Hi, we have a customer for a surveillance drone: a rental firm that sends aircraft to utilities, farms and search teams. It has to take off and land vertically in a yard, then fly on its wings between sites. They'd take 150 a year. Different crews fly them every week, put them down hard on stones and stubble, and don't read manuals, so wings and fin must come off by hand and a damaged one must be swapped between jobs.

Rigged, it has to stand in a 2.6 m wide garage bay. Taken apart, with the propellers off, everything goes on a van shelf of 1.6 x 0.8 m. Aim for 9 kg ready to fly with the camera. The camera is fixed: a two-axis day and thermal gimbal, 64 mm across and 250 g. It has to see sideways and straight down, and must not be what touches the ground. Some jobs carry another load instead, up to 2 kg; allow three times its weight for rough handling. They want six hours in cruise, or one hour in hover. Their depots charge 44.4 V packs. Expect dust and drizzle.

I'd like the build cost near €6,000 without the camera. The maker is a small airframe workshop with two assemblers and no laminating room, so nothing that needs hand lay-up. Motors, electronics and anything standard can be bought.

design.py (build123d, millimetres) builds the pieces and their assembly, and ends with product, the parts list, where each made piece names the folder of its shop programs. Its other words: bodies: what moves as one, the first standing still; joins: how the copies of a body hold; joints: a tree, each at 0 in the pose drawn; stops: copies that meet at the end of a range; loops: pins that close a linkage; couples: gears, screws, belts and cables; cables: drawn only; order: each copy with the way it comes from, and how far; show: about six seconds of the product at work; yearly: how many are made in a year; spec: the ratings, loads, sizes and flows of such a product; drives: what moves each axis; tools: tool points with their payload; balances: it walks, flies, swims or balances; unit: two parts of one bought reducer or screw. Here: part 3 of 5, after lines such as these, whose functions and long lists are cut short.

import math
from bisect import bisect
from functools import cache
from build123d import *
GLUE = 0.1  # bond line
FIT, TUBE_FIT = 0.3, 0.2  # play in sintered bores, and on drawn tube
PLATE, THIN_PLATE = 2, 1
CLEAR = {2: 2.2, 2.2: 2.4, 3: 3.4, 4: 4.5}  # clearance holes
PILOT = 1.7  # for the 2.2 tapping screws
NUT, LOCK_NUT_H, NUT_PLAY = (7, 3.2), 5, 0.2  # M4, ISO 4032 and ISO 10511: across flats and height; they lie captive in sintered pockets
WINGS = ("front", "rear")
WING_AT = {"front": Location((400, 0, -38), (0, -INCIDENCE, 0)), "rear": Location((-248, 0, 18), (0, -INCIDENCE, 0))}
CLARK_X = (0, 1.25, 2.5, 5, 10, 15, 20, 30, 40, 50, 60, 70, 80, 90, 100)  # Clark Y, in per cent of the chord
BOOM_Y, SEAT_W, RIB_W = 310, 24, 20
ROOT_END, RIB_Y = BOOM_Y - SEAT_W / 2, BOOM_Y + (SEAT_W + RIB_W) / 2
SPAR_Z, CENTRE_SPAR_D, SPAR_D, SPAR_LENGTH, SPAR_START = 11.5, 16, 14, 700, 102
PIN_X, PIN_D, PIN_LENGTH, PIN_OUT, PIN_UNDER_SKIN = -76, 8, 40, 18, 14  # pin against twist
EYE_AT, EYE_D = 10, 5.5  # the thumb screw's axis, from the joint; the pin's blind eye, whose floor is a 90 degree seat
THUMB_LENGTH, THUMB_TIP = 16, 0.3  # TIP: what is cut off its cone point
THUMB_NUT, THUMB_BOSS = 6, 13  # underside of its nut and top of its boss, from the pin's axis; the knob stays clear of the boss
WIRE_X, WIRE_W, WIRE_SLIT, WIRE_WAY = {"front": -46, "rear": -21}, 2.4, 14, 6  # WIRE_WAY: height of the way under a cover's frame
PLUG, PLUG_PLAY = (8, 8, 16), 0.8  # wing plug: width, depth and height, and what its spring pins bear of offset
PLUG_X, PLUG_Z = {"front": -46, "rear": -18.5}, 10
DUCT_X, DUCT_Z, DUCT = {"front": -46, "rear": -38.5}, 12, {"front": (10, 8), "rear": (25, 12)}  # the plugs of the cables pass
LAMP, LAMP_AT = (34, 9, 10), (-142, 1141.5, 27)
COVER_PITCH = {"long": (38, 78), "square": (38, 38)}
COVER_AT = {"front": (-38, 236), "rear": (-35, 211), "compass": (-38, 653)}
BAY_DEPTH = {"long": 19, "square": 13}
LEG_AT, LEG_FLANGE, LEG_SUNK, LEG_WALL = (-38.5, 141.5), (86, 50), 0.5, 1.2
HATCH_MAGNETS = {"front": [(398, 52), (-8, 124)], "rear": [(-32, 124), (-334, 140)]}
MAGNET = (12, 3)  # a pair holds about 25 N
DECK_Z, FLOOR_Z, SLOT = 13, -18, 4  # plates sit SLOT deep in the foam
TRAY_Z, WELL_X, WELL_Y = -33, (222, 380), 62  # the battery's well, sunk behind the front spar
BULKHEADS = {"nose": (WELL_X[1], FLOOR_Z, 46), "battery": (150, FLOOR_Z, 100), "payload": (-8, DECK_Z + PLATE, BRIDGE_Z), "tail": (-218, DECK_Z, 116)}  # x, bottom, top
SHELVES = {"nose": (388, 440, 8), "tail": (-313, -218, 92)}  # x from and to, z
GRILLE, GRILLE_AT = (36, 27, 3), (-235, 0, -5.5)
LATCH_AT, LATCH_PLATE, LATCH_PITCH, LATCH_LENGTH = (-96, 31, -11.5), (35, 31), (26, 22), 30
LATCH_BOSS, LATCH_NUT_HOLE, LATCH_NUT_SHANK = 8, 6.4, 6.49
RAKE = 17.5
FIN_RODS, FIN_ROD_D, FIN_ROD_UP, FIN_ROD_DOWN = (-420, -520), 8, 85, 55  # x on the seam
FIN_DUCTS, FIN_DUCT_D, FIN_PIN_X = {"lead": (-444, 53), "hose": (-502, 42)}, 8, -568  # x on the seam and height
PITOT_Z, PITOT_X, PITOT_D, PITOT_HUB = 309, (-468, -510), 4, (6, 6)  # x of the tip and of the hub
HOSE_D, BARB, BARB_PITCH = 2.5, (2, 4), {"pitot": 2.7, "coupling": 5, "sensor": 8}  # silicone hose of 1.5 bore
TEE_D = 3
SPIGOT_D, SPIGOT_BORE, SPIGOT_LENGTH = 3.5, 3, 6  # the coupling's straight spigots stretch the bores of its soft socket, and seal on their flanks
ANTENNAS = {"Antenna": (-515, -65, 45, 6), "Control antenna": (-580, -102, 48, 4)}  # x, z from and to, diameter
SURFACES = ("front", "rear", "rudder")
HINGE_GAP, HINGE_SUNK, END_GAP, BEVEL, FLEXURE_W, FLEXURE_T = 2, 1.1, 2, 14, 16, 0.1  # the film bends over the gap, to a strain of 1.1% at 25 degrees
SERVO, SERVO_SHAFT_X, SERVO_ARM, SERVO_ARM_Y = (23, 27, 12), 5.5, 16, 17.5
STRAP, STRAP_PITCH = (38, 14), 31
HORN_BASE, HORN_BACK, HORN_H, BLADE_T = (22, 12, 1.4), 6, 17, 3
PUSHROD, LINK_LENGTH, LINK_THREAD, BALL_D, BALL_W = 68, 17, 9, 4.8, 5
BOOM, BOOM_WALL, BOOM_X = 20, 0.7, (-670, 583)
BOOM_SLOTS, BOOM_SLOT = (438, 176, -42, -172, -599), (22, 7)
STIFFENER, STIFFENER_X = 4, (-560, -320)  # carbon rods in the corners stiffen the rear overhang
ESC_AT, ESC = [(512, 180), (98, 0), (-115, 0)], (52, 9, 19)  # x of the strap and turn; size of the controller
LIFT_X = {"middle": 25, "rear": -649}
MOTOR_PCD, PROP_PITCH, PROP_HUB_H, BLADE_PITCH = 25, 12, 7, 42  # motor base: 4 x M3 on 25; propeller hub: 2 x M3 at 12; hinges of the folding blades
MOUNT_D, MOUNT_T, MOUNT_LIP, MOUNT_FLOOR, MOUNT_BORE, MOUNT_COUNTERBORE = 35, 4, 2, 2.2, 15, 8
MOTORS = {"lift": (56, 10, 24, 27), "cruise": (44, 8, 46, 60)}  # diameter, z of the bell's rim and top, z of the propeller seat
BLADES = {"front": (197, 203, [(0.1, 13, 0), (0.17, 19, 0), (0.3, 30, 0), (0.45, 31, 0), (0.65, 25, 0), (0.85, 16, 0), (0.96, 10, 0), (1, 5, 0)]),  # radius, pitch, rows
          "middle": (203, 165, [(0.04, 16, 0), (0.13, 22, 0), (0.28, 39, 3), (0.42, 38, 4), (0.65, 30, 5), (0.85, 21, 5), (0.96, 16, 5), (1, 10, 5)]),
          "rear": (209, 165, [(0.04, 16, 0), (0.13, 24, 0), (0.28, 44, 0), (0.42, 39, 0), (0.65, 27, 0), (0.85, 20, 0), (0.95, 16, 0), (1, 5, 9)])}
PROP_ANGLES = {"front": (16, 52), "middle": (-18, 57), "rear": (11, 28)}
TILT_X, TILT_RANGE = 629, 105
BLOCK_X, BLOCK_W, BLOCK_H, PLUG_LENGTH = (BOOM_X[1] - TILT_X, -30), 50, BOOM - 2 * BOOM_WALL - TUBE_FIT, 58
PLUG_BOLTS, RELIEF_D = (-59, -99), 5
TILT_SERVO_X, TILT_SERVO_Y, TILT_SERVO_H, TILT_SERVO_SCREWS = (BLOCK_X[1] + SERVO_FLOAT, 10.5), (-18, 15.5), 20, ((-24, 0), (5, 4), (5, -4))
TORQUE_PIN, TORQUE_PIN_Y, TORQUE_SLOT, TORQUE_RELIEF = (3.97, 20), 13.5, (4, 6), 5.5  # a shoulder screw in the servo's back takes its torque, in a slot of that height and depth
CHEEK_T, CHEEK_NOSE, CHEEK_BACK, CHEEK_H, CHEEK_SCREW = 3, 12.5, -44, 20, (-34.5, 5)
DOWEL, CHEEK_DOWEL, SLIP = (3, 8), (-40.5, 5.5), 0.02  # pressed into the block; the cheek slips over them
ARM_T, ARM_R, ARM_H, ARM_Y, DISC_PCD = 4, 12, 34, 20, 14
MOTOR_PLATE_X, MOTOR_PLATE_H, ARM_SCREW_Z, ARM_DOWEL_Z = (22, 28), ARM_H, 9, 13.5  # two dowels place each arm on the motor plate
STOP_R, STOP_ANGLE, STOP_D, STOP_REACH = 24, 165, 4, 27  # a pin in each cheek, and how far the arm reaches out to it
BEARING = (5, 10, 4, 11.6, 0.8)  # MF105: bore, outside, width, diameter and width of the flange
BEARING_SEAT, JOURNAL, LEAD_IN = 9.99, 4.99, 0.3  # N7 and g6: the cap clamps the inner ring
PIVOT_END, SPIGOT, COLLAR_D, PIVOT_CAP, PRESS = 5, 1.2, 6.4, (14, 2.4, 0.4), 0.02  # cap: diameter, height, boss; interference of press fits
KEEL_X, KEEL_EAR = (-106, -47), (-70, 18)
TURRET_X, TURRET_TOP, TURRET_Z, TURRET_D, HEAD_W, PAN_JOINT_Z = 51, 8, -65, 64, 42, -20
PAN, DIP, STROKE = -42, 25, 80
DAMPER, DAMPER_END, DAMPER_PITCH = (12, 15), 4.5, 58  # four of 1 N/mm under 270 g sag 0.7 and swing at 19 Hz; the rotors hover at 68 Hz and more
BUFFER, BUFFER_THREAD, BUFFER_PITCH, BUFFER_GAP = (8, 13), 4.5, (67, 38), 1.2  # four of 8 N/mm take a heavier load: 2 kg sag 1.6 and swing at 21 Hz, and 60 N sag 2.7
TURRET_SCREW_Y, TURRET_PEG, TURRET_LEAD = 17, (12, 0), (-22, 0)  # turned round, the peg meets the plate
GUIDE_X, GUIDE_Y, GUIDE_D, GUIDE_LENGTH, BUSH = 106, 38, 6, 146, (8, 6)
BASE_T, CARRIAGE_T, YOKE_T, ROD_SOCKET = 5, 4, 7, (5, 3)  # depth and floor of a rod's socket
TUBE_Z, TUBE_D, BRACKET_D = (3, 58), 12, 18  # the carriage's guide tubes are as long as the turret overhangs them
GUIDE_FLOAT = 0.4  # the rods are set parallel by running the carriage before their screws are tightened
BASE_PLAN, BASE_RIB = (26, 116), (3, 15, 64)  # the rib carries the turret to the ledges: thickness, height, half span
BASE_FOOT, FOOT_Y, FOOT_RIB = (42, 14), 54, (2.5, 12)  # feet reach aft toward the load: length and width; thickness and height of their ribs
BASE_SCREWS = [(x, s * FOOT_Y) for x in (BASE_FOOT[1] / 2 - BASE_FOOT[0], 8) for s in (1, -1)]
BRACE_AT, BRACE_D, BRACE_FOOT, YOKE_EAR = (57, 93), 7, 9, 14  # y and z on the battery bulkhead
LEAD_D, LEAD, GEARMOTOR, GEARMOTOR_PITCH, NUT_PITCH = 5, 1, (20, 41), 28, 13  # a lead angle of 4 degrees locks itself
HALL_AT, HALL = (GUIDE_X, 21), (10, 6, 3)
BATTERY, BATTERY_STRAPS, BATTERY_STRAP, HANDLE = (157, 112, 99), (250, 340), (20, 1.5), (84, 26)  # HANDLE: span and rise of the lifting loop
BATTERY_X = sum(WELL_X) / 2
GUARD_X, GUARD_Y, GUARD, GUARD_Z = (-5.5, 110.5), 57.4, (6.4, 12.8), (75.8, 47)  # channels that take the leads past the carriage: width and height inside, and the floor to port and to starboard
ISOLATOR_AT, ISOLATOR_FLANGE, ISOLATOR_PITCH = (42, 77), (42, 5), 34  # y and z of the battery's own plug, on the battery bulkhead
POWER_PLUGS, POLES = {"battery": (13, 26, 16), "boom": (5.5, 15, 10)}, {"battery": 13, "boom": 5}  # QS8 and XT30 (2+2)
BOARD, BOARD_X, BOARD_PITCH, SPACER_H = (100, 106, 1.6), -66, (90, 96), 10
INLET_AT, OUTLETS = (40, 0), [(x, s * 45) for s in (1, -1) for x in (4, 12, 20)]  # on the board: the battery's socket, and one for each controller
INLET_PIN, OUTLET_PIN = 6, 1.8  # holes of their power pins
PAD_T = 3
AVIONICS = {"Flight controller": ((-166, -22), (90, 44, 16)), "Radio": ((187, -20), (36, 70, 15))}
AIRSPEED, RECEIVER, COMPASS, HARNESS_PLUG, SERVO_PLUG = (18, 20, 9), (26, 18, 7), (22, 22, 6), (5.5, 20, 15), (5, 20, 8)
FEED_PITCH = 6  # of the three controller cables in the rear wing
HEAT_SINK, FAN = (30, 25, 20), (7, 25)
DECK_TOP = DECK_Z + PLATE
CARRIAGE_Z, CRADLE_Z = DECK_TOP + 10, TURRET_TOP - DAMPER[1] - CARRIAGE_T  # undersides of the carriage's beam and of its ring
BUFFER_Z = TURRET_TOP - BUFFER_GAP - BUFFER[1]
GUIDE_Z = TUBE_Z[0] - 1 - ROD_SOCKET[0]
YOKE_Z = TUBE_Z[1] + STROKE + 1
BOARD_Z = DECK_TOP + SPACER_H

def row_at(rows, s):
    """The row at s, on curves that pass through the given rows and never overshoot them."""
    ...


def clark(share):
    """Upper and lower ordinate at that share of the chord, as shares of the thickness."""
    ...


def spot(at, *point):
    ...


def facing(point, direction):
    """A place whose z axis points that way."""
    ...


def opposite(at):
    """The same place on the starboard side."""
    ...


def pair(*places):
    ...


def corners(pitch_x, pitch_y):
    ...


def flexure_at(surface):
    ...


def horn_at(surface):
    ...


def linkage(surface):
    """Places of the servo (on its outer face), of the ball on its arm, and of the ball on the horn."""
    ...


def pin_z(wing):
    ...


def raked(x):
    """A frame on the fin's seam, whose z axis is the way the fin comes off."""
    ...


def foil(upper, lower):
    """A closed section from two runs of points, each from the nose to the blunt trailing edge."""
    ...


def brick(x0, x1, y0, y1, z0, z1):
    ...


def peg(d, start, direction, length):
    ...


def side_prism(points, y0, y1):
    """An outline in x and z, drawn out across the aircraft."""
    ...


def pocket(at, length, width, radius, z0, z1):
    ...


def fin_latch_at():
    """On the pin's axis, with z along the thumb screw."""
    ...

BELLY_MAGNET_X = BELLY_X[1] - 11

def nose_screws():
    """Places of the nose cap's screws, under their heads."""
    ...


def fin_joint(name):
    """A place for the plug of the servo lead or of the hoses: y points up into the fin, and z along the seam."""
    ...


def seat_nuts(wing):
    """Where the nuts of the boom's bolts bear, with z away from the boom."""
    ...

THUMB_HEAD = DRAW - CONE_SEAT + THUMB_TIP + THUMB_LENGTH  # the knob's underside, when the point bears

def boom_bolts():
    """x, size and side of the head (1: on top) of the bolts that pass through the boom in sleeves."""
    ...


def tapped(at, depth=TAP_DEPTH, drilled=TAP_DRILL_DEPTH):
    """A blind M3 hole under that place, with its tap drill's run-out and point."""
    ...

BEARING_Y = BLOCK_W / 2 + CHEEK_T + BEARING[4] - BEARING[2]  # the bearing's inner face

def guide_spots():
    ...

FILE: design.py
def make_retractor_base():
    """Lies on the deck, with z = 0. Its brackets hang through the deck and take the rods' feet; they are open behind for the carriage."""
    (length, width), (thick, height, reach), (depth, floor) = BASE_PLAN, BASE_RIB, ROD_SOCKET
    foot = GUIDE_Z - DECK_TOP
    with BuildPart() as part:
        with BuildSketch() as plan:
            edge = [(-length / 2, width / 2), (length / 2 - 10, reach), (length / 2 + thick, reach)]
            Polygon(*reversed(edge), *[(x, -y) for x, y in edge], align=None)
            fillet([v for v in plan.vertices() if v.X < length / 2], 5)
            with GridLocations(0, 2 * FOOT_Y, 1, 2):
                RectangleRounded(*BASE_FOOT, 3, align=(Align.MAX, Align.CENTER))
            Circle(GEARMOTOR[0] / 2 + 0.2, mode=Mode.SUBTRACT)
            with Locations(*BASE_SCREWS, *[(0, s * GEARMOTOR_PITCH / 2) for s in (1, -1)]):
                Circle(PILOT / 2, mode=Mode.SUBTRACT)
        extrude(amount=BASE_T)
        with BuildSketch(Plane.YZ.offset(length / 2)):
            Polygon((-reach, 0), (reach, 0), (reach, BASE_T + 1), (GUIDE_Y, height), (-GUIDE_Y, height), (-reach, BASE_T + 1), align=None)
            with Locations((HALL_AT[1], BASE_T + 2)):
                Circle(2.4, mode=Mode.SUBTRACT)  # way of the end switch's lead
        extrude(amount=thick)
        rib, inner = [(3 - BASE_FOOT[0], 0), (length / 2, 0), (length / 2, FOOT_RIB[1]), (-length / 2, FOOT_RIB[1]), (3 - BASE_FOOT[0], BASE_T + 1)], FOOT_Y - BASE_FOOT[1] / 2
        add([side_prism(rib, s * inner, s * (inner + FOOT_RIB[0])) for s in (1, -1)])
        with BuildSketch():
            with Locations(*guide_spots()):
                Circle(BRACKET_D / 2)
        extrude(amount=foot - floor)
        with BuildSketch(Plane.XY.offset(foot + depth)):
            with Locations(*guide_spots()):
                Circle(TUBE_D / 2 + 0.8)
                Rectangle(length, 6, align=(Align.MAX, Align.CENTER))
        extrude(amount=BASE_T - foot, mode=Mode.SUBTRACT)
        with Locations(*[(x, y, foot + depth) for x, y in guide_spots()]):
            CounterBoreHole(CLEAR[3] / 2, (GUIDE_D + GUIDE_FLOAT) / 2, depth, depth + floor)
    return part.part


GUIDE_TAP = (8, 10)  # thread and drill, at each end


def make_guide_rod():
    with BuildPart() as part:
        with BuildSketch():
            Circle(GUIDE_D / 2)
        extrude(amount=GUIDE_LENGTH)
        chamfer(part.edges().filter_by(GeomType.CIRCLE), 0.4)
        add([tapped(facing((0, 0, z), (0, 0, s)), *GUIDE_TAP) for z, s in ((0, -1), (GUIDE_LENGTH, 1))], mode=Mode.SUBTRACT)
    return part.part


BEAM_H, NUT_FLANGE, HALL_POST, WEB_T = 10, (18, 3), TUBE_Z[1] - CARRIAGE_Z - 4, 1.8

def make_carriage():
    """About the lead screw. Its ring lies under the hanger, so that the dampers are pressed, and nothing can fall through."""
    middle, side, (low, high), top = TURRET_X - GUIDE_X, DAMPER_PITCH + DAMPER[0], TUBE_Z, CRADLE_Z + CARRIAGE_T
    web = [(middle - side / 2, CRADLE_Z), (middle + side / 2, CRADLE_Z), (-BRACKET_D / 2 - 2, low), (-4, low), (-4, CARRIAGE_Z + BEAM_H), (middle + 14, top + 12), (middle - side / 2, top + 2)]
    with BuildPart() as part:
        with BuildSketch(Plane((middle, 0, CRADLE_Z))):
            Rectangle(side, 2 * GUIDE_Y + WEB_T)
            Circle(TURRET_D / 2 + 2.5, mode=Mode.SUBTRACT)
            with GridLocations(DAMPER_PITCH, DAMPER_PITCH, 2, 2):
                Circle(CLEAR[3] / 2, mode=Mode.SUBTRACT)
            with GridLocations(side + 3, 0, 2, 1):
                Rectangle(3, side - 20)
        extrude(amount=CARRIAGE_T)
        with Locations(*[(middle + x, y, BUFFER_Z) for x, y in corners(*BUFFER_PITCH)]):
            Cylinder(BUFFER[0] / 2 - 0.2, BUFFER_Z - top, align=(Align.CENTER, Align.CENTER, Align.MAX))
            Hole(CLEAR[3] / 2, BUFFER_Z - CRADLE_Z)
        add([side_prism(web, y - WEB_T / 2, y + WEB_T / 2) for _, y in guide_spots()])
        with BuildSketch(Plane.XY.offset(CARRIAGE_Z)):
            Rectangle(10, 2 * GUIDE_Y)
            Circle(NUT_FLANGE[0] / 2 + 2.5)
        extrude(amount=BEAM_H)
        add([*[peg(TUBE_D, (x, y, low), (0, 0, 1), high - low) for x, y in guide_spots()], peg(9, (0, HALL_AT[1], CARRIAGE_Z), (0, 0, 1), HALL_POST)])
        with Locations(*[(x, y, high) for x, y in guide_spots()]):
            Hole((BUSH[0] + FIT) / 2, high - low)
        with Locations(facing((0, 0, CARRIAGE_Z), (0, 0, -1))):
            CounterBoreHole(4.2, NUT_FLANGE[0] / 2 + 0.3, NUT_FLANGE[1] + 0.5, BEAM_H)
        with Locations(*[(s * NUT_PITCH / 2, 0, CARRIAGE_Z + BEAM_H) for s in (1, -1)]):
            Hole(CLEAR[2] / 2, BEAM_H)
        with Locations((0, HALL_AT[1], CARRIAGE_Z), (0, HALL_AT[1], CARRIAGE_Z + HALL_POST)):
            Cylinder(3 + GLUE, 6, mode=Mode.SUBTRACT)
    return part.part


def make_retractor_yoke():
    """Joins the tops of the rods, and braces them to the battery bulkhead."""
    wall, (foot_y, foot_z) = BULKHEADS["battery"][0] - GUIDE_X, BRACE_AT
    with BuildPart() as part:
        with BuildSketch():
            SlotCenterToCenter(2 * GUIDE_Y, 12, rotation=90)
            with Locations(*[(YOKE_EAR / 2, y) for _, y in guide_spots()]):
                SlotCenterToCenter(YOKE_EAR, BRACE_D + 3)
            Circle(LEAD_D / 2 + FIT, mode=Mode.SUBTRACT)
        extrude(amount=YOKE_T)
        for s in (1, -1):
            top, foot = Vector(YOKE_EAR, s * GUIDE_Y, YOKE_T / 2), Vector(wall - BRACE_FOOT, s * foot_y, foot_z - YOKE_Z)
            add([peg(BRACE_D, top, foot - top, (foot - top).length), peg(BRACE_FOOT, foot + Vector(BRACE_FOOT, 0, 0), (-1, 0, 0), BRACE_FOOT + 4)])
            add(peg(PILOT, foot + Vector(BRACE_FOOT, 0, 0), (-1, 0, 0), BRACE_FOOT - 1), mode=Mode.SUBTRACT)
        with Locations(*[facing((x, y, 0), (0, 0, -1)) for x, y in guide_spots()]):
            CounterBoreHole(CLEAR[3] / 2, (GUIDE_D + GUIDE_FLOAT) / 2, GUIDE_Z + GUIDE_LENGTH - YOKE_Z, YOKE_T)
    return part.part


def make_hanger():
    with BuildPart() as part:
        with BuildSketch():
            RectangleRounded(BUFFER_PITCH[0] + BUFFER[0] + 1, DAMPER_PITCH + DAMPER[0], 6)
            with GridLocations(DAMPER_PITCH, DAMPER_PITCH, 2, 2):
                Circle(CLEAR[3] / 2, mode=Mode.SUBTRACT)
            with Locations((0, TURRET_SCREW_Y), (0, -TURRET_SCREW_Y), TURRET_PEG):
                Circle(CLEAR[4] / 2, mode=Mode.SUBTRACT)
            with Locations(TURRET_LEAD):
                Circle(6, mode=Mode.SUBTRACT)
        extrude(amount=PLATE)
    return part.part


def make_power_board():
    with BuildPart() as part:
        with BuildSketch():
            RectangleRounded(*BOARD[:2], 3)
            with GridLocations(*BOARD_PITCH, 2, 2):
                Circle(1.6, mode=Mode.SUBTRACT)
            with Locations(INLET_AT):
                with GridLocations(0, POLES["battery"], 1, 2):
                    Circle(INLET_PIN / 2, mode=Mode.SUBTRACT)
            with Locations(*[(x, y - math.copysign(k * POLES["boom"], y)) for x, y in OUTLETS for k in (0, 1)]):
                Circle(OUTLET_PIN / 2, mode=Mode.SUBTRACT)
        extrude(amount=BOARD[2])
    return part.part


def make_damping_pad():
    with BuildPart() as part:
        with BuildSketch():
            RectangleRounded(*[size - 4 for size in AVIONICS["Flight controller"][1][:2]], 4)
        extrude(amount=PAD_T)
    return part.part


# ---------------------------------------------------------------- bought parts

def turned(*profile, socket=None):
    """A round part from its radii and heights; socket: across flats, floor and mouth of a hexagon."""
    with BuildPart() as part:
        with BuildSketch(Plane.XZ):
            Polygon(*profile, align=None)
        revolve(axis=Axis.Z)
        if socket:
            with BuildSketch(Plane.XY.offset(socket[1])):
                RegularPolygon(socket[0] / 2, 6, major_radius=False)
            extrude(amount=socket[2] - socket[1], mode=Mode.SUBTRACT)
    return part.part


def shank(d, length):
    return (0, -length), (0.38 * d, -length), (d / 2, 0.12 * d - length)


def make_button_screw(d, length):  # ISO 7380
    r, h = 0.95 * d, 0.55 * d
    return turned(*shank(d, length), (d / 2, 0), (r, 0), (r, 0.15 * h), (0.88 * r, 0.45 * h), (0.68 * r, 0.78 * h), (0.42 * r, h), (0, h), socket=(0.63 * d, 0.3 * h, h))


def make_cap_screw(d, length):  # ISO 4762
    r = {2: 1.9, 3: 2.75}[d]
    return turned(*shank(d, length), (d / 2, 0), (r, 0), (r, 0.9 * d), (0.92 * r, d), (0, d), socket=(d - 0.5, 0.45 * d, d))


def make_countersunk_screw(d, length):  # ISO 10642
    return turned(*shank(d, length), (d / 2, -0.62 * d), (1.12 * d, 0), (0, 0), socket=(2, -1.3, 0))


def make_tapping_screw():  # 2.2 x 6.5
    return turned((0, -6.5), (0.2, -6.5), (1.1, -4.74), (1.1, 0), (2.1, 0), (2.1, 1.06), (1.4, 1.83), (0, 1.83), socket=(1.5, 0.85, 1.83))


def make_thumb_screw(length):
    with BuildPart() as part:
        add(turned((0, -length), (THUMB_TIP, -length), (2, 2 - THUMB_TIP - length), (2, 0), (7, 0), (7, 2), (6, 3), (0, 3)))
        with BuildSketch(Plane.XY.offset(2)):
            SlotOverall(18, 3.5)
        extrude(amount=5)
        fillet(part.edges().group_by(Axis.Z)[-1], 1)
    return part.part


def make_nut(d, flats, height):
    with BuildPart() as part:
        with BuildSketch():
            RegularPolygon(flats / 2, 6, major_radius=False)
            Circle(d / 2, mode=Mode.SUBTRACT)
        extrude(amount=height)
    return part.part


def make_lock_nut():  # ISO 10511 M4
    with BuildPart() as part:
        add(make_nut(4, *NUT))
        add(turned((2, NUT[1]), (3.3, NUT[1]), (3.3, LOCK_NUT_H - 0.5), (2.8, LOCK_NUT_H), (2, LOCK_NUT_H)))
    return part.part


def make_torque_pin():
    """A shoulder screw; its shoulder seats on z = 0."""
    r, length = TORQUE_PIN[0] / 2, TORQUE_PIN[1]
    return turned(*shank(3, 5), (1.5, 0), (r, 0), (r, length), (3, length), (3, length + 3), (0, length + 3), socket=(2, length + 1, length + 3))


def make_latch_nut():
    """The screw pulls its flange onto the deck."""
    return turned((2, -1.5), (LATCH_NUT_SHANK / 2, -1.5), (LATCH_NUT_SHANK / 2, 0), (4.35, 0), (4.35, 2.5), (2, 2.5))


def make_grommet():
    """Lines a cable slot; the boom's outer face is z = 0."""
    with BuildPart() as part:
        for more, low, thick in ((2, 0, 0.5), (0, -BOOM_WALL, BOOM_WALL), (0.8, -BOOM_WALL - 0.5, 0.5)):
            with BuildSketch(Plane.XY.offset(low)):
                SlotOverall(*[size + more for size in BOOM_SLOT])
                SlotOverall(*[size - 1 for size in BOOM_SLOT], mode=Mode.SUBTRACT)
            extrude(amount=thick)
    return part.part


def make_tube(outside, inside, z0, z1):
    return turned((inside / 2, z0), (outside / 2, z0), (outside / 2, z1), (inside / 2, z1))


def make_case(length, width, height, radius=2):
    with BuildPart() as part:
        with BuildSketch():
            RectangleRounded(length, width, radius)
        extrude(amount=height)
        chamfer(part.edges().group_by(Axis.Z)[-1], min(1, radius / 2))
    return part.part


def make_bearing_outer():
    _, outside, width, flange, thick = BEARING
    return turned((3.45, 0), (outside / 2, 0), (outside / 2, width - thick), (flange / 2, width - thick), (flange / 2, width), (3.45, width))


MOTOR_BASE_H, MOTOR_SHAFT, PROP_THREAD = 7, 6, 5.8


def make_motor_base(kind):
    d, _, top, _ = MOTORS[kind]
    with BuildPart() as part:
        add(turned((4.7, 0), (15.5 if kind == "lift" else d / 2 - 1, 0), (15.5 if kind == "lift" else d / 2 - 1, MOTOR_BASE_H), (8, MOTOR_BASE_H), (8, top - 3), (MOTOR_SHAFT / 2 + 0.03, top - 3), (MOTOR_SHAFT / 2 + 0.03, 2.2), (4.7, 2.2)))
        with Locations((0, 0, MOTOR_BASE_H)):
            with PolarLocations(MOTOR_PCD / 2, 4):
                Hole(1.5, MOTOR_BASE_H)
            if kind == "cruise":
                with PolarLocations(d / 2 - 2.5, 16):
                    Cylinder(2, 8, mode=Mode.SUBTRACT)  # vents
    return part.part


def make_motor_windings(kind):
    d, rim, top, _ = MOTORS[kind]
    teeth, outer = 24 if kind == "lift" else 12, d / 2 - 3
    with BuildPart() as part:
        with BuildSketch(Plane.XY.offset(rim + 0.5)):
            Circle(outer)
            Circle(8, mode=Mode.SUBTRACT)
            with PolarLocations(outer, teeth):
                Rectangle(outer - 3, 1, mode=Mode.SUBTRACT)
        extrude(amount=top - rim - 4.5)
    return part.part


def make_motor_bell(kind):
    d, rim, top, seat = MOTORS[kind]
    r, shaft = d / 2, MOTOR_SHAFT / 2
    with BuildPart() as part:
        add(turned((0, 1), (4.5, 1), (4.5, 2.1), (shaft, 2.1), (shaft, top - 2.9), (10, top - 2.9), (10, top - 2), (r - 2.5, top - 2), (r - 2.5, rim), (r, rim), (r, top - 2), (r - 2, top), (10, top), (10, seat), (2, seat), (2, seat + 4), (0, seat + 4)))
        with BuildSketch(Plane.XY.offset(top)):
            with PolarLocations((r + 7) / 2, 6):
                Circle((r - 14) / 2 + 0.5)
        extrude(amount=-2, mode=Mode.SUBTRACT)
        with Locations(*[(s * PROP_PITCH / 2, 0, seat) for s in (1, -1)]):
            Hole(1.5, PROP_THREAD)
    return part.part


def make_propeller(kind, hand):
    radius, pitch, rows = BLADES[kind]
    sections = []
    for share, chord, droop in [row_at(rows, rows[0][0] + (1 - rows[0][0]) * s) for s in (0, 0.06, 0.13, 0.21, 0.3, 0.4, 0.52, 0.64, 0.76, 0.86, 0.93, 0.97, 1)]:
        r = share * radius
        twist = math.atan(pitch / (math.tau * r)) * min(1, (share - rows[0][0]) / 0.24 + 0.05)
        thick = 1.2 + 4.4 * (1 - share) ** 3
        nose, at = chord * (0.5 - 0.12 * min(1, 5 * (share - rows[0][0]))), Pos(r, 0, PROP_HUB_H / 2 - droop) * Rot(hand * math.degrees(twist), 0, 0)
        sections.append(foil(*([spot(at, 0, hand * (nose - chord * u / 100), thick * (clark(u / 100)[k] - 0.5) + 0.5 * (u / 100) * (1 - k)) for u in CLARK_X] for k in (0, 1))))
    blade = Solid.make_loft(sections)
    with BuildPart() as part:
        with BuildSketch():
            Circle(13 if kind != "front" else 11)
            if kind == "front":
                SlotOverall(58, 17)
        extrude(amount=PROP_HUB_H)
        if kind == "front":
            with GridLocations(BLADE_PITCH, 0, 2, 1):
                Cylinder(3, 5)
        add([blade, blade.rotate(Axis.Z, 180)])
        with Locations((0, 0, PROP_HUB_H)):
            if kind == "front":
                with GridLocations(BLADE_PITCH, 0, 2, 1):
                    Hole(1.5, PROP_HUB_H + 2.5)
            Hole(2.03, PROP_HUB_H)
            with GridLocations(PROP_PITCH, 0, 2, 1):
                Hole(1.6, PROP_HUB_H)
    return part.part


def make_controller():
    """Lies against the boom with its face y = 0; the capacitor stands out at one end."""
    length, thick, high = ESC
    with BuildPart() as part:
        add(brick(-length / 2, length / 2, -thick, 0, -high / 2, high / 2))
        add([brick(-length / 2 - 1, length / 2 + 1, -thick - 1, 2.5 - thick, z - 0.9, z + 0.9) for z in (-5.4, -1.8, 1.8, 5.4)], mode=Mode.SUBTRACT)  # fins
        add(peg(12, (length / 2 - 1, -6.2, 3), (1, 0, 0), 35))
    return part.part


def make_band(inside, width, thick, radius):
    """A hook-and-loop strap, closed, round the x axis."""
    with BuildPart() as part:
        with BuildSketch(Plane.YZ):
            RectangleRounded(inside[0] + 2 * thick, inside[1] + 2 * thick, radius + thick)
            RectangleRounded(*inside, radius, mode=Mode.SUBTRACT)
        extrude(amount=width / 2, both=True)
    return part.part


def make_tilt_servo():
    (back, front), (low, high), half = TILT_SERVO_X, TILT_SERVO_Y, TILT_SERVO_H / 2
    with BuildPart() as part:
        add(brick(back, front, low, high, -half, half))
        fillet(part.edges().filter_by(Axis.Y).group_by(Axis.X)[-1], 2)
        add([peg(6.06, (0, high, 0), (0, -1, 0), 6), peg(9, (0, high - 4, 0), (0, -1, 0), 2.2)], mode=Mode.SUBTRACT)
        with Locations(facing((back, TORQUE_PIN_Y, 0), (-1, 0, 0))):
            Hole(1.5, 6)
        add([make_button_screw(3, 2).moved(facing((x, y, -half), (0, 0, -1))) for x, y in TILT_SERVO_SCREWS])  # screws of its case
    return part.part


DISC_T = ARM_Y - TILT_SERVO_Y[1] - 0.5


def make_servo_disc():
    """Output shaft and disc; z = 0 is the face that the arm lies on."""
    bore = (PIVOT_END + SLIP) / 2
    with BuildPart() as part:
        add(turned((0, -11.1), (4.3, -11.1), (4.3, -9.1), (3, -9.1), (3, -DISC_T), (10, -DISC_T), (10, 0), (bore + LEAD_IN, 0), (bore, -LEAD_IN), (bore, -2), (0, -2)))
        with GridLocations(0, DISC_PCD, 1, 2):
            Hole(1.5, DISC_T)
    return part.part


def make_servo():
    length, width, thick = SERVO
    with BuildPart() as part:
        Box(length, width, thick)
        fillet(part.edges().filter_by(Axis.Y), 0.8)
        add(peg(8, (SERVO_SHAFT_X, 0, 0), (0, 1, 0), width / 2 + 1.5))
        add([peg(4.06, (SERVO_SHAFT_X, width / 2 - 4, 0), (0, 1, 0), 6), peg(6, (SERVO_SHAFT_X, width / 2 - 4, 0), (0, 1, 0), 1.7)], mode=Mode.SUBTRACT)
    return part.part


def make_servo_arm():
    """Output shaft and arm, about the arm's middle plane."""
    inner = SERVO[1] / 2 - 3.9 - SERVO_ARM_Y
    with BuildPart() as part:
        with BuildSketch(Plane.XZ):
            Circle(3.5)
            Polygon((-3.5, 0), (-2.5, -SERVO_ARM), (2.5, -SERVO_ARM), (3.5, 0), align=None)
            with Locations((0, -SERVO_ARM)):
                Circle(2.5)
                Circle(CLEAR[2] / 2, mode=Mode.SUBTRACT)
        extrude(amount=BLADE_T / 2, both=True)
        add([peg(4, (0, inner, 0), (0, 1, 0), -inner), peg(5.6, (0, inner, 0), (0, 1, 0), 1.5), peg(7, (0, -2.3, 0), (0, 1, 0), 2)])
    return part.part


def make_link_socket():
    with BuildPart() as part:
        add([peg(7.5, (0, -1.5, 0), (0, 1, 0), 3), peg(3, (0, 0, 0), (-1, 0, 0), 7), peg(4, (-6, 0, 0), (-1, 0, 0), LINK_LENGTH - 6)])
        Sphere(BALL_D / 2 + 0.03, rotation=(90, 0, 0), mode=Mode.SUBTRACT)
        add(peg(2, (1 - LINK_THREAD, 0, 0), (-1, 0, 0), LINK_LENGTH), mode=Mode.SUBTRACT)
    return part.part


def make_link_ball():
    with BuildPart() as part:
        Sphere(BALL_D / 2)
        Cylinder(1.6, BALL_W)
        Hole(1.03)
    return part.part


def make_wing_plug(socket):
    """Its mating face is y = 0. The plug's tapered nose leads it into the socket."""
    width, depth, high = PLUG
    way, play = -1 if socket else 1, PLUG_PLAY * (not socket)
    with BuildPart() as part:
        add(brick(-width / 2, width / 2, 0, way * depth, -high / 2, high / 2))
        with BuildSketch(Plane.XZ):
            RectangleRounded(width - 1.6 - 2 * play, high - 1.6 - 2 * play, 1.5)
        extrude(amount=4 + 0.2 * socket, taper=8, mode=Mode.SUBTRACT if socket else Mode.ADD)
    return part.part


def make_air_coupling(socket):
    """For two hoses; its mating face is y = 0. It stays sealed until the fin has lifted by 4."""
    (width, depth, high), way, spigot, bore = PLUG, -1 if socket else 1, SPIGOT_D / 2, SPIGOT_BORE / 2
    profile = [(bore + 0.4, 0), (bore, 0.5), (bore, SPIGOT_LENGTH + 0.5)] if socket else [(spigot, 0), (spigot, SPIGOT_LENGTH - 1.2), (bore - 0.3, SPIGOT_LENGTH)]
    with BuildPart() as part:
        add(brick(-width / 2, width / 2, 0, way * depth, -high / 2, high / 2))
        for z in (s * BARB_PITCH["coupling"] / 2 for s in (1, -1)):
            add(turned((0, 0), *profile, (0, profile[-1][1])).moved(facing((0, 0, z), (0, -1, 0))), mode=Mode.SUBTRACT if socket else Mode.ADD)
            add(peg(BARB[0], (0, way * depth, z), (0, way, 0), BARB[1]))
            add(peg(1.2, (0, -20, z), (0, 1, 0), 40), mode=Mode.SUBTRACT)
    return part.part


def make_pitot_tube():
    """From its hub, z runs to the tip. The middle bore takes the ram pressure, and the ring round it the static pressure from four side holes."""
    (hub_d, hub), length, r, y = PITOT_HUB, PITOT_X[0] - PITOT_X[1], PITOT_D / 2, BARB_PITCH["pitot"] / 2
    with BuildPart() as part:
        add(turned((0, -hub), (hub_d / 2, -hub), (hub_d / 2, 0), (r, 0), (r, length - 2), (1, length), (0.6, length), (0.6, -3), (0, -3)))
        add([peg(BARB[0], (0, s * y, -hub), (0, 0, -1), BARB[1]) for s in (1, -1)])
        add(make_tube(3.2, 2.2, -1, length - 14), mode=Mode.SUBTRACT)
        add([peg(0.6, (0, 0, length - 16) + Vector(1.3, 0, 0).rotate(Axis.Z, turn), Vector(1, 0, 0).rotate(Axis.Z, turn), 2) for turn in (0, 90, 180, 270)], mode=Mode.SUBTRACT)
        add([peg(1, (0, s * y, -hub - BARB[1]), (0, 0, 1), BARB[1] + reach) for s, reach in ((1, 2), (-1, hub - 0.5))], mode=Mode.SUBTRACT)
        add(peg(0.8, (0, y, 1.5 - hub), (0, -y, hub - 4), 2.6), mode=Mode.SUBTRACT)
    return part.part


def make_antenna(name):
    _, low, high, d = ANTENNAS[name]
    return make_tube(d, 0, 0, high - low)


def make_airspeed_sensor():
    with BuildPart() as part:
        add(make_case(*AIRSPEED))
        add([peg(BARB[0], (s * BARB_PITCH["sensor"] / 2, -AIRSPEED[1] / 2, AIRSPEED[2] / 2), (0, -1, 0), BARB[1]) for s in (1, -1)])
    return part.part


def make_hose_tee():
    """Its stem goes down through the shelf, whose top is z = 0."""
    z, reach = AIRSPEED[2] / 2, TEE_D + BARB[1]
    with BuildPart() as part:
        add([brick(-2, 2, -TEE_D, TEE_D, 0, z + 2), peg(TEE_D, (0, 0, 0), (0, 0, -1), PLATE), peg(BARB[0], (0, 0, -PLATE), (0, 0, -1), BARB[1]), peg(BARB[0], (0, -reach, z), (0, 1, 0), 2 * reach)])
        add([peg(1.2, (0, -reach, z), (0, 1, 0), 2 * reach), peg(1, (0, 0, z), (0, 0, -1), 20)], mode=Mode.SUBTRACT)
    return part.part


def make_heat_sink():
    length, width, high = HEAT_SINK
    with BuildPart() as part:
        with BuildSketch(Plane.YZ):
            Rectangle(width, high, align=(Align.CENTER, Align.MIN))
            with Locations((0, 2 + high / 2)):
                with GridLocations(4, 0, 6, 1):
                    Rectangle(3.2, high, mode=Mode.SUBTRACT)
        extrude(amount=length / 2, both=True)
    return part.part


def make_fan():
    """Blows along -x, from its face on x = 0."""
    thick, size = FAN
    with BuildPart() as part:
        with BuildSketch(Plane.YZ):
            with Locations((0, size / 2)):
                Rectangle(size, size)
                Circle(size / 2 - 1, mode=Mode.SUBTRACT)
                Circle(5.5)
                with PolarLocations(size / 2 - 4, 7):
                    Rectangle(7.5, 1)
        extrude(amount=thick)
    return part.part


def make_lamp(lens):
    length, width, high = LAMP
    glass = pocket(Pos(0, width / 2 - 1.5, 0) * Rot(-90, 0, 0), length - 10, high - 4, 2.5, 0, 2)
    with BuildPart() as part:
        if lens:
            add(glass)
        else:
            add(pocket(Pos(0, -0.5), length, width - 1, 2.2, -high / 2, high / 2))
            add(glass, mode=Mode.SUBTRACT)
    return part.part


def make_battery():
    with BuildPart() as part:
        Box(*BATTERY, align=(Align.CENTER, Align.CENTER, Align.MIN))
        fillet(part.edges().filter_by(Axis.X).group_by(Axis.Z)[-1], 3)
    return part.part


def make_battery_handle():
    """A loop of webbing, whose ends are laid into the pack's wrap."""
    (span, rise), (width, thick) = HANDLE, BATTERY_STRAP
    with BuildPart() as part:
        with BuildSketch(Plane.YZ):
            Ellipse(span / 2 + thick, rise + thick)
            Ellipse(span / 2, rise, mode=Mode.SUBTRACT)
            Rectangle(2 * span, 2 * rise, align=(Align.CENTER, Align.MAX), mode=Mode.SUBTRACT)
            with GridLocations(span + 10, 0, 2, 1):
                Rectangle(10, thick, align=(Align.CENTER, Align.MIN))
        extrude(amount=width / 2, both=True)
    return part.part


def make_flight_controller():
    size = AVIONICS["Flight controller"][1]
    with BuildPart() as part:
        add(make_case(*size, 4))
        add(make_case(38, 38, 22, 3).moved(Pos(0, 0, size[2])))  # damped sensor cube
        add([brick(x - 5, x + 5, y - 2, y + 2, size[2] - 4, size[2] + 1) for x in (-34, 34) for y in (-14, -7, 0, 7, 14)], mode=Mode.SUBTRACT)  # sockets
    return part.part


def make_power_plug(kind, socket):
    length, width, high = POWER_PLUGS[kind]
    with BuildPart() as part:
        add(pocket(Pos(0, 0, high * (not socket)), length, width, 2, 0, high))
        add(pocket(Pos(), length - 2 - PRESS * socket, width - 2 - PRESS * socket, 1, high / 2, high), mode=Mode.SUBTRACT if socket else Mode.ADD)
    return part.part


def make_isolator_socket():
    """Its flange lies behind the bulkhead, so that pulling the plug presses it on."""
    length, thick = ISOLATOR_FLANGE
    with BuildPart() as part:
        add(make_power_plug("battery", True))
        with BuildSketch():
            RectangleRounded(POWER_PLUGS["battery"][0], length, 3)
            with GridLocations(0, ISOLATOR_PITCH, 1, 2):
                Circle(1.5, mode=Mode.SUBTRACT)
        extrude(amount=-thick)
    return part.part


def make_switch():
    with BuildPart() as part:
        add(turned((0, -14), (5, -14), (5, -PLATE), (3.5, -PLATE), (3.5, 4), (2, 4), (2, 8), (0, 8)))
        add([brick(s * 1.5, s * 3, -0.3, 0.3, -19, -13) for s in (1, -1)])
    return part.part


def make_gearmotor():
    """Hangs from its flange, which lies on z = 0."""
    d, length = GEARMOTOR
    with BuildPart() as part:
        add(peg(d, (0, 0, 2), (0, 0, -1), length))
        with BuildSketch():
            SlotCenterToCenter(GEARMOTOR_PITCH, 6, rotation=90)
            with GridLocations(0, GEARMOTOR_PITCH, 1, 2):
                Circle(CLEAR[2.2] / 2, mode=Mode.SUBTRACT)
        extrude(amount=2)
        add([peg(LEAD_D + 0.06, (0, 0, 2), (0, 0, -1), 8), peg(8, (0, 0, -4), (0, 0, -1), 2.2)], mode=Mode.SUBTRACT)
    return part.part


def make_lead_screw():
    top = YOKE_Z + 5 - DECK_TOP - BASE_T
    return turned((0, -6.1), (3.8, -6.1), (3.8, -4.1), (LEAD_D / 2, -4.1), (LEAD_D / 2, top), (0, top))


def make_lead_nut():
    d, thick = NUT_FLANGE
    with BuildPart() as part:
        add(turned((LEAD_D / 2 + 0.03, 0), (d / 2, 0), (d / 2, thick), (4, thick), (4, 12), (LEAD_D / 2 + 0.03, 12)))
        with Locations(*[(s * NUT_PITCH / 2, 0, thick) for s in (1, -1)]):
            Hole(1, thick)
    return part.part


def make_damper():
    """A hollow bulb with a threaded insert at each end."""
    (d, high), end, wall = DAMPER, DAMPER_END, 0.8
    with BuildPart() as part:
        with BuildSketch(Plane.XZ):
            with Locations((d / 4, high / 2)):
                Ellipse(d / 4, high / 2 - end + wall)
                Ellipse(d / 4 - wall, high / 2 - end, mode=Mode.SUBTRACT)
                Rectangle(d, high, align=(Align.MAX, Align.CENTER), mode=Mode.SUBTRACT)
            with Locations((1.5, end / 2), (1.5, high - end / 2)):
                Rectangle(2.5, end, align=(Align.MIN, Align.CENTER))
        revolve(axis=Axis.Z)
    return part.part


def make_buffer():
    """Solid, with a threaded insert in its foot."""
    r, high = BUFFER[0] / 2, BUFFER[1]
    return turned((1.5, 0), (r, 0), (r, high - 0.5), (r - 0.5, high), (0, high), (0, BUFFER_THREAD), (1.5, BUFFER_THREAD))


def make_turret_base():
    r, z = TURRET_D / 2, PAN_JOINT_Z
    with BuildPart() as part:
        add(turned((12.05, z), (r + 2, z), (r + 2, z + 4), (r, z + 4), (r, TURRET_TOP), (0, TURRET_TOP), (0, z + 8), (15, z + 8), (15, z + 5), (12.05, z + 5)))
        add(peg(4.3, (*TURRET_PEG, TURRET_TOP), (0, 0, 1), PLATE))
        with Locations(*[(0, s * TURRET_SCREW_Y, TURRET_TOP) for s in (1, -1)]):
            Hole(2, THUMB_LENGTH)
    return part.part


def make_turret_yoke():
    r, z = TURRET_D / 2, PAN_JOINT_Z
    with BuildPart() as part:
        with BuildSketch(Plane.XZ):
            with BuildLine():
                Polyline((r, TURRET_Z - 4), (r, z - 0.3), (12, z - 0.3), (12, z + 5.1), (14.8, z + 5.1), (14.8, z + 7.9), (0, z + 7.9), (0, TURRET_Z - 4 - r))
                RadiusArc((0, TURRET_Z - 4 - r), (r, TURRET_Z - 4), -r)
            make_face()
        revolve(axis=Axis.Z)
        add([peg(78, (0, -HEAD_W / 2 - 0.5, TURRET_Z), (0, 1, 0), HEAD_W + 1), peg(12.06, (0, -HEAD_W / 2 - 5, TURRET_Z), (0, 1, 0), HEAD_W + 10)], mode=Mode.SUBTRACT)
        add([peg(3, (0, s * (r - 1), TURRET_Z - 2), (0, s, 0), 3) for s in (1, -1)], mode=Mode.SUBTRACT)  # screws of the side covers
        add([peg(2.5, (i * 25, j * 16, z - 9), (i, 0, 0), 8) for i in (1, -1) for j in (1, -1)], mode=Mode.SUBTRACT)
    return part.part


WINDOWS, FACE_X = [(0, 8, 29), (8, -17, 13), (-8, -17, 13)], 29  # y, z and diameter of the turret's windows


def make_turret_head():
    """About its tilt axis, looking along x."""
    with BuildPart() as part:
        Sphere(TURRET_D / 2 + 2, rotation=(90, 0, 0))
        add(brick(-40, FACE_X - 3, -HEAD_W / 2, HEAD_W / 2, -40, 40), mode=Mode.INTERSECT)
        add([peg(WINDOWS[0][2] + 6, (0, 0, WINDOWS[0][1]), (1, 0, 0), FACE_X), pocket(Pos(0, 0, WINDOWS[1][1]) * Rot(0, 90, 0), 18, 35, 6, 0, FACE_X - 1)])
        add(peg(12, (0, -HEAD_W / 2 - 4.9, 0), (0, 1, 0), HEAD_W + 9.8))
        add([peg(d, (FACE_X - 4, y, z), (1, 0, 0), 6) for y, z, d in WINDOWS], mode=Mode.SUBTRACT)
    return part.part


# ---------------------------------------------------------------- where each copy stands

SIDES = ("port", "starboard")
DOWN, HALF_TURN, ROLL_OVER = Rot(180, 0, 0), Rot(0, 0, 180), Rot(180, 0, 0)
ACROSS = Rot(-90, 0, 0)  # z along y
HERE = Location()
LINKS = [("front", 0), ("front", 1), ("rear", 0), ("rear", 1), ("rudder", 0)]
LINK_NAMES = [f"{SIDES[k]} {surface} elevon" if surface != "rudder" else surface for surface, k in LINKS]
FRAME_OF = {**WING_AT, "rudder": HERE}
BOOMS = [Pos(0, s * BOOM_Y, 0) for s in (1, -1)]
HEADS = [boom * Pos(TILT_X, 0, 0) for boom in BOOMS]
CRUISE_MOTORS = [head * Location(Plane((MOTOR_PLATE_X[1], 0, 0), (0, 0, 1), (1, 0, 0))) for head in HEADS]
LIFT_MOTORS = [boom * Pos(x, 0, BOOM / 2 + MOUNT_T) for x in LIFT_X.values() for boom in BOOMS]
ROTORS = [(kind, k) for kind in BLADES for k in (0, 1)]
BELLS = [motor * Rot(0, 0, PROP_ANGLES[kind][k]) for motor, (kind, k) in zip(CRUISE_MOTORS + LIFT_MOTORS, ROTORS)]
PROPS = [bell * Pos(0, 0, MOTORS["cruise" if kind == "front" else "lift"][3]) for bell, (kind, _) in zip(BELLS, ROTORS)]
LONG_COVERS = pair(*[WING_AT[wing] * Pos(*COVER_AT[wing]) for wing in WINGS])
SQUARE_COVERS = pair(WING_AT["rear"] * Pos(*COVER_AT["compass"]))
LATCHES = pair(Pos(*LATCH_AT))
GUIDE, TURRET = Pos(GUIDE_X, 0, 0), Pos(TURRET_X, 0, 0)
TURRET_HEAD = TURRET * Rot(0, 0, PAN) * Pos(0, 0, TURRET_Z) * Rot(0, DIP, 0)
BOARD_AT = Pos(BOARD_X, 0, BOARD_Z)
ISOLATOR = Pos(BULKHEADS["battery"][0], *ISOLATOR_AT) * Rot(0, 90, 0)
RADIO = Pos(*AVIONICS["Radio"][0], FLOOR_Z + PLATE)
COOLER = RADIO * Pos(-FAN[0] / 2, 15, AVIONICS["Radio"][1][2])
PIN_EYES = [*[opposite(WING_AT[wing] * Pos(PIN_X, RIB_Y, pin_z(wing))) if k else WING_AT[wing] * Pos(PIN_X, RIB_Y, pin_z(wing)) for wing in WINGS for k in (0, 1)], fin_latch_at()]
FEED_LANES = [DUCT_X["rear"] + k * FEED_PITCH for k in (1, 0, -1)]
TAIL_SHELF_TOP = SHELVES["tail"][2] + PLATE


def on_links(place, turn=HERE):
    """One place on each of the five control surfaces; turn sets a handed part right on the starboard side."""
    return [opposite(FRAME_OF[surface] * place(surface)) * turn if k else FRAME_OF[surface] * place(surface) for surface, k in LINKS]


def on_wings(place, turn=HERE):
    return [opposite(WING_AT[wing] * place(wing)) * turn if k else WING_AT[wing] * place(wing) for wing in WINGS for k in (0, 1)]


def on_each(frames, *places):
    return [frame * at for frame in frames for at in places]


def on_both_cheeks(x, y, z):
    """Places on both sides of a tilt head, with z outward."""
    return [Pos(x, y, z) * ACROSS, Pos(x, -y, z) * ACROSS.inverse()]


def on_balls(place):
    """At the arm's and then the horn's end of each pushrod."""
    ends = [on_links(lambda surface: linkage(surface)[end] * place) for end in (1, 2)]
    return [at for both in zip(*ends) for at in both]


def through_boom(size):
    return [boom * facing((x, 0, side * BOOM / 2), (0, 0, side)) for boom in BOOMS for x, d, side in boom_bolts() if d in size]


SERVOS = on_links(lambda surface: linkage(surface)[0])
PLACES = {
    "Port fuselage": [HERE], "Starboard fuselage": [HERE], "Front hatch": [HERE], "Rear hatch": [HERE], "Belly hatch": [HERE], "Surround": [HERE],
    "Nose cap": [HERE], "Nose ring": [HERE], "Shoe": [HERE], "Fin": [HERE], "Rudder": [HERE], "Tail socket": [HERE], "Pitot holder": [HERE],
    "Nose screw": nose_screws(),
    "Grille": [Pos(*GRILLE_AT)],
    "Leg": pair(WING_AT["front"] * Pos(*LEG_AT, LEG_SUNK)),
    "Latch plate": LATCHES,

    "Latch block": on_each(LATCHES, Pos(0, 0, THIN_PLATE)),
    "Latch plate screw": on_each(LATCHES, *[Pos(x, y) * DOWN for x, y in corners(*LATCH_PITCH)]),
    "Latch screw": on_each(LATCHES, DOWN),
    "Latch nut": pair(Pos(*LATCH_AT[:2], DECK_TOP)),
    "Frame magnet": [*[Pos(x, 0, z - MAGNET[1]) for seats in HATCH_MAGNETS.values() for x, z in seats], Pos(BELLY_MAGNET_X, 0, DECK_Z)],
    "Hatch magnet": [*[Pos(x, 0, z) for seats in HATCH_MAGNETS.values() for x, z in seats], Pos(BELLY_MAGNET_X, 0, DECK_Z - MAGNET[1])],
    **{f"{name.title()} bulkhead": [Location(Plane.YZ.offset(x))] for name, (x, _, _) in BULKHEADS.items()},
    **{f"{name.title()} shelf": [Pos(0, 0, z)] for name, (_, _, z) in SHELVES.items()},
    "Deck": [Pos(0, 0, DECK_Z)],
    "Battery tray": [Pos(BATTERY_X, 0, TRAY_Z)],
    "Radio shelf": [Pos(0, 0, FLOOR_Z)],
    "Lead guard": [Pos(sum(GUARD_X) / 2, s * GUARD_Y, z) * turn for s, z, turn in zip((1, -1), GUARD_Z, (HERE, HALF_TURN))],
    "Battery": [Pos(BATTERY_X, 0, TRAY_Z + PLATE)],
    "Battery handle": [Pos(BATTERY_X, 0, TRAY_Z + PLATE + BATTERY[2])],
    "Battery strap": [Pos(x, 0, TRAY_Z + (PLATE + BATTERY[2]) / 2) for x in BATTERY_STRAPS],
    "Fin rod": [raked(x) for x in FIN_RODS],
    "Pitot tube": [facing((PITOT_X[1], 0, PITOT_Z), (1, 0, 0))],
    **{name: [Pos(x, 0, low)] for name, (x, low, _, _) in ANTENNAS.items()},
    "Air socket": [fin_joint("hose")], "Air plug": [fin_joint("hose")],
    # wings
    **{f"{side.title()} {wing} {piece}": [WING_AT[wing]] for wing in WINGS for side in SIDES for piece in ("panel", "lid", "elevon")},
    "Centre spar": [WING_AT[wing] * Pos(0, 0, SPAR_Z) * ACROSS for wing in WINGS],
    "Panel spar": on_wings(lambda wing: Pos(0, SPAR_START, SPAR_Z) * ACROSS),
    **{f"{wing.title()} boom seat": BOOMS for wing in WINGS},
    **{f"{wing.title()} root rib": pair(WING_AT[wing] * Pos(0, RIB_Y, 0)) for wing in WINGS},
    "Latch pin": [*on_wings(lambda wing: Pos(PIN_X, RIB_Y - EYE_AT, pin_z(wing)) * ACROSS, HALF_TURN), raked(FIN_PIN_X) * DOWN],
    "Captive nut": on_each(PIN_EYES, Pos(0, 0, THUMB_NUT) * Rot(0, 0, 90)),
    "Thumb screw": [*on_each(PIN_EYES[:4], Pos(0, 0, THUMB_HEAD)), PIN_EYES[4] * Pos(0, 0, THUMB_HEAD) * Rot(0, 0, 90 + RAKE), *pair(TURRET * Pos(0, TURRET_SCREW_Y, TURRET_TOP + PLATE))],
    **{f"Wing {half}": [*on_wings(lambda wing: Pos(PLUG_X[wing], RIB_Y - RIB_W / 2, PLUG_Z), HALF_TURN), fin_joint("lead")] for half in ("socket", "plug")},
    "Long cover": LONG_COVERS, "Square cover": SQUARE_COVERS,
    "Long cover frame": on_each(LONG_COVERS, Pos(0, 0, THIN_PLATE)),
    "Square cover frame": on_each(SQUARE_COVERS, Pos(0, 0, THIN_PLATE)),
    "Cover screw": [at for kind, covers in (("long", LONG_COVERS), ("square", SQUARE_COVERS)) for at in on_each(covers, *[Pos(x, y) * DOWN for x, y in corners(*COVER_PITCH[kind])])],
    "Servo plug": on_each(LONG_COVERS[:2], Pos(WIRE_X["front"] - COVER_AT["front"][0], 0, BAY_DEPTH["long"]) * DOWN),
    "Harness plug": on_each(LONG_COVERS[2:], *[Pos(x - COVER_AT["rear"][0], 0, BAY_DEPTH["long"]) * DOWN for x in FEED_LANES]),
    "Compass": on_each(SQUARE_COVERS, Pos(0, 0, BAY_DEPTH["square"]) * DOWN),
    "Lamp": [WING_AT["rear"] * Pos(*LAMP_AT), opposite(WING_AT["rear"] * Pos(*LAMP_AT)) * HALF_TURN],
    "Lamp lens": [WING_AT["rear"] * Pos(*LAMP_AT), opposite(WING_AT["rear"] * Pos(*LAMP_AT)) * HALF_TURN],
    # control surfaces
    **{f"{surface.title()} flexure": pair(FRAME_OF[surface] * flexure_at(surface) * Pos(0, 0, -FLEXURE_T / 2))[:1 if surface == "rudder" else 2] for surface in SURFACES},
    "Servo frame": SERVOS,
    "Servo": on_links(lambda surface: linkage(surface)[0] * Pos(0, 0, SERVO[2] / 2), ROLL_OVER),
    "Servo arm": on_links(lambda surface: linkage(surface)[0] * Pos(SERVO_SHAFT_X, SERVO_ARM_Y, SERVO[2] / 2), HALF_TURN),
    "Servo strap": on_each(SERVOS, Pos(0, 0, -THIN_PLATE)),
    "Strap screw": on_each(SERVOS, *[Pos(s * STRAP_PITCH / 2, 0, -THIN_PLATE) * DOWN for s in (1, -1)]),
    "Horn": on_links(horn_at),
    "Pushrod": on_links(lambda surface: linkage(surface)[1] * Pos(-LINK_THREAD, 0, 0) * Rot(0, 90, 0)),
    "Link socket": [at * (HALF_TURN if k % 2 else HERE) for k, at in enumerate(on_balls(HERE))],
    "Rod nut": [at * (HALF_TURN if k % 2 else HERE) * Pos(-LINK_LENGTH, 0, 0) * Rot(0, -90, 0) for k, at in enumerate(on_balls(HERE))],
    "Link ball": on_balls(ACROSS),
    "Link screw": on_balls(Pos(0, BALL_W / 2, 0) * ACROSS),
    "Link nut": on_balls(Pos(0, -BALL_W / 2 - BLADE_T, 0) * ACROSS.inverse()),
    # booms
    "Boom": BOOMS,
    "Boom cap": on_each(BOOMS, Pos(BOOM_X[0], 0, 0) * Rot(0, -90, 0)),
    "Grommet": [Pos(x, s * (BOOM_Y - BOOM / 2), 0) * Rot(s * 90, 0, 0) for s in (1, -1) for x in BOOM_SLOTS],
    "Boom sleeve": on_each(through_boom((3, 4)), Pos(0, 0, -BOOM)),
    "Seat bolt": through_boom((4,)),
    "Seat nut": on_each(BOOMS, *[at * Rot(0, 0, 90) for wing in WINGS for at in seat_nuts(wing)]),
    "Stiffener": on_each(BOOMS, *[Pos(STIFFENER_X[0], y, z) for y, z in corners(*[BOOM - 2 * (BOOM_WALL + GLUE) - STIFFENER] * 2)]),
    "Motor bolt": through_boom((3,)),
    "Motor mount": LIFT_MOTORS, "Lift motor base": LIFT_MOTORS, "Lift motor windings": LIFT_MOTORS, "Lift motor bell": BELLS[2:],
    "Mount screw": on_each(LIFT_MOTORS, *[Pos(0, s * MOTOR_PCD / 2, -MOUNT_FLOOR) * DOWN for s in (1, -1)]),
    "Motor plate": CRUISE_MOTORS, "Cruise motor base": CRUISE_MOTORS, "Cruise motor windings": CRUISE_MOTORS, "Cruise motor bell": BELLS[:2],
    "Motor screw": on_each(CRUISE_MOTORS, *[Rot(0, 0, 90 * k) * Pos(MOTOR_PCD / 2, 0, MOTOR_PLATE_X[0] - MOTOR_PLATE_X[1]) * DOWN for k in range(4)]),
    **{f"{SIDES[k].title()} {kind} propeller": [at] for at, (kind, k) in zip(PROPS, ROTORS)},
    "Propeller screw": on_each(PROPS, *[Pos(s * PROP_PITCH / 2, 0, PROP_HUB_H) for s in (1, -1)]),
    "Blade screw": on_each(PROPS[:2], *[Pos(s * BLADE_PITCH / 2, 0, PROP_HUB_H) for s in (1, -1)]),
    "Controller": [at for x, turn in ESC_AT for at in (Pos(x, BOOM_Y - BOOM / 2, 0) * Rot(0, turn, 0), Pos(x, BOOM / 2 - BOOM_Y, 0) * Rot(0, turn, 0) * ROLL_OVER)],
    "Controller strap": pair(*[Pos(x, BOOM_Y - ESC[1] / 2, 0) for x, _ in ESC_AT]),
    # tilt heads
    "Tilt block": HEADS, "Tilt servo": HEADS,
    "Servo disc": on_each(HEADS, Pos(0, ARM_Y, 0) * ACROSS),
    "Torque pin": on_each(HEADS, Pos(TILT_SERVO_X[0], TORQUE_PIN_Y, 0) * Rot(0, -90, 0)),
    "Tilt cheek": on_each(HEADS, *[Pos(0, y, 0) * ACROSS.inverse() for y in (BLOCK_W / 2 + CHEEK_T, -BLOCK_W / 2)]),
    "Cheek screw": on_each(HEADS, *[at for z in (1, -1) for at in on_both_cheeks(CHEEK_SCREW[0], BLOCK_W / 2 + CHEEK_T, z * CHEEK_SCREW[1])]),
    "Bearing outer ring": on_each(HEADS, *on_both_cheeks(0, BEARING_Y, 0)),
    "Bearing inner ring": on_each(HEADS, *on_both_cheeks(0, BEARING_Y, 0)),
    "Tilt arm": on_each(HEADS, *[Pos(0, y, 0) * ACROSS for y in (ARM_Y, -ARM_Y - ARM_T)]),
    "Arm screw": on_each(HEADS, *[at for z in (1, -1) for at in on_both_cheeks(sum(MOTOR_PLATE_X) / 2, ARM_Y + ARM_T, z * ARM_SCREW_Z)]),
    "Arm dowel": on_each(HEADS, *[at for z in (1, -1) for at in on_both_cheeks(sum(MOTOR_PLATE_X) / 2, ARM_Y + ARM_T - DOWEL[1], z * ARM_DOWEL_Z)]),
    "Disc screw": on_each(HEADS, *[Pos(0, ARM_Y + ARM_T - 0.04, z * DISC_PCD / 2) * ACROSS for z in (1, -1)]),
    "Stop pin": on_each(HEADS, *[Rot(0, -STOP_ANGLE, 0) * at for at in on_both_cheeks(STOP_R, BLOCK_W / 2 + CHEEK_T - 8, 0)]),
    "Pivot pin": on_each(HEADS, *on_both_cheeks(0, ARM_Y + ARM_T, 0)),
    "Pivot cap": on_each(HEADS, *on_both_cheeks(0, BEARING_Y + BEARING[2], 0)),
    "Pivot screw": on_each(HEADS, *on_both_cheeks(0, BEARING_Y + BEARING[2] + PIVOT_CAP[1] - 0.04, 0)),
    "Cheek dowel": on_each(HEADS, *[at for z in (1, -1) for at in on_both_cheeks(CHEEK_DOWEL[0], BLOCK_W / 2 + CHEEK_T - DOWEL[1], z * CHEEK_DOWEL[1])]),
    "Keel": [HEADS[0] * Pos(0, 0, -(BOOM + PLATE) / 2), HEADS[1] * Pos(0, 0, -(BOOM + PLATE) / 2) * ROLL_OVER],
    "Plug bolt": on_each(HEADS, *[Pos(x, 0, -BOOM / 2 - PLATE) * DOWN for x in PLUG_BOLTS]),
    "Lead post": pair(HEADS[0] * Pos(KEEL_EAR[0], -KEEL_EAR[1], -BOOM / 2)),
    "Post screw": pair(HEADS[0] * Pos(KEEL_EAR[0], -KEEL_EAR[1], -BOOM / 2 - PLATE) * DOWN),
    # retractor and turret
    "Retractor base": [GUIDE * Pos(0, 0, DECK_TOP)],
    "Base screw": [GUIDE * Pos(x, y, DECK_Z) * DOWN for x, y in BASE_SCREWS],
    "Guide rod": [GUIDE * Pos(x, y, GUIDE_Z) for x, y in guide_spots()],
    "Guide screw": [GUIDE * Pos(x, y, z) * turn for z, turn in ((GUIDE_Z - ROD_SOCKET[1], DOWN), (YOKE_Z + YOKE_T, HERE)) for x, y in guide_spots()],
    "Retractor yoke": [GUIDE * Pos(0, 0, YOKE_Z)],
    "Brace screw": pair(facing((BULKHEADS["battery"][0] + PLATE, *BRACE_AT), (1, 0, 0))),
    "Retractor motor": [GUIDE * Pos(0, 0, DECK_TOP + BASE_T)], "Lead screw": [GUIDE * Pos(0, 0, DECK_TOP + BASE_T)],
    "Retractor motor screw": [GUIDE * Pos(0, s * GEARMOTOR_PITCH / 2, DECK_TOP + BASE_T + 2) for s in (1, -1)],
    "Lead nut": [GUIDE * Pos(0, 0, CARRIAGE_Z + 0.5)],
    "Lead nut screw": [GUIDE * Pos(s * NUT_PITCH / 2, 0, CARRIAGE_Z + BEAM_H) for s in (1, -1)],
    "Carriage": [GUIDE],
    "Bush": [GUIDE * Pos(x, y, z) for z in (TUBE_Z[0], TUBE_Z[1] - BUSH[1]) for x, y in guide_spots()],
    "End switch": [Pos(*HALL_AT, DECK_TOP + BASE_T), Pos(*HALL_AT, YOKE_Z) * DOWN],
    "Switch magnet": [Pos(*HALL_AT, CARRIAGE_Z + z) for z in (0, HALL_POST - 3)],
    "Damper": [TURRET * Pos(x, y, CRADLE_Z + CARRIAGE_T) for x, y in corners(DAMPER_PITCH, DAMPER_PITCH)],
    "Upper damper screw": [TURRET * Pos(x, y, TURRET_TOP + PLATE) for x, y in corners(DAMPER_PITCH, DAMPER_PITCH)],
    "Lower damper screw": [TURRET * Pos(x, y, CRADLE_Z) * DOWN for x, y in corners(DAMPER_PITCH, DAMPER_PITCH)],
    "Buffer": [TURRET * Pos(x, y, BUFFER_Z) for x, y in corners(*BUFFER_PITCH)],
    "Buffer screw": [TURRET * Pos(x, y, CRADLE_Z) * DOWN for x, y in corners(*BUFFER_PITCH)],
    "Hanger": [TURRET * Pos(0, 0, TURRET_TOP)],
    "Turret base": [TURRET], "Turret yoke": [TURRET * Rot(0, 0, PAN)], "Turret head": [TURRET_HEAD],
    "Thermal window": [TURRET_HEAD * Pos(FACE_X - 4, *WINDOWS[0][:2]) * Rot(0, 90, 0)],
    "Day window": [TURRET_HEAD * Pos(FACE_X - 4, y, z) * Rot(0, 90, 0) for y, z, _ in WINDOWS[1:]],
    # avionics
    "Power board": [BOARD_AT],
    "Board spacer": [Pos(BOARD_X + x, y, DECK_TOP) for x, y in corners(*BOARD_PITCH)],
    "Board screw": [Pos(BOARD_X + x, y, z) * turn for z, turn in ((DECK_Z, DOWN), (BOARD_Z + BOARD[2], HERE)) for x, y in corners(*BOARD_PITCH)],
    **{f"Battery {half}": [BOARD_AT * Pos(*INLET_AT, BOARD[2])] for half in ("socket", "plug")},
    "Isolator socket": [ISOLATOR], "Isolator plug": [ISOLATOR],
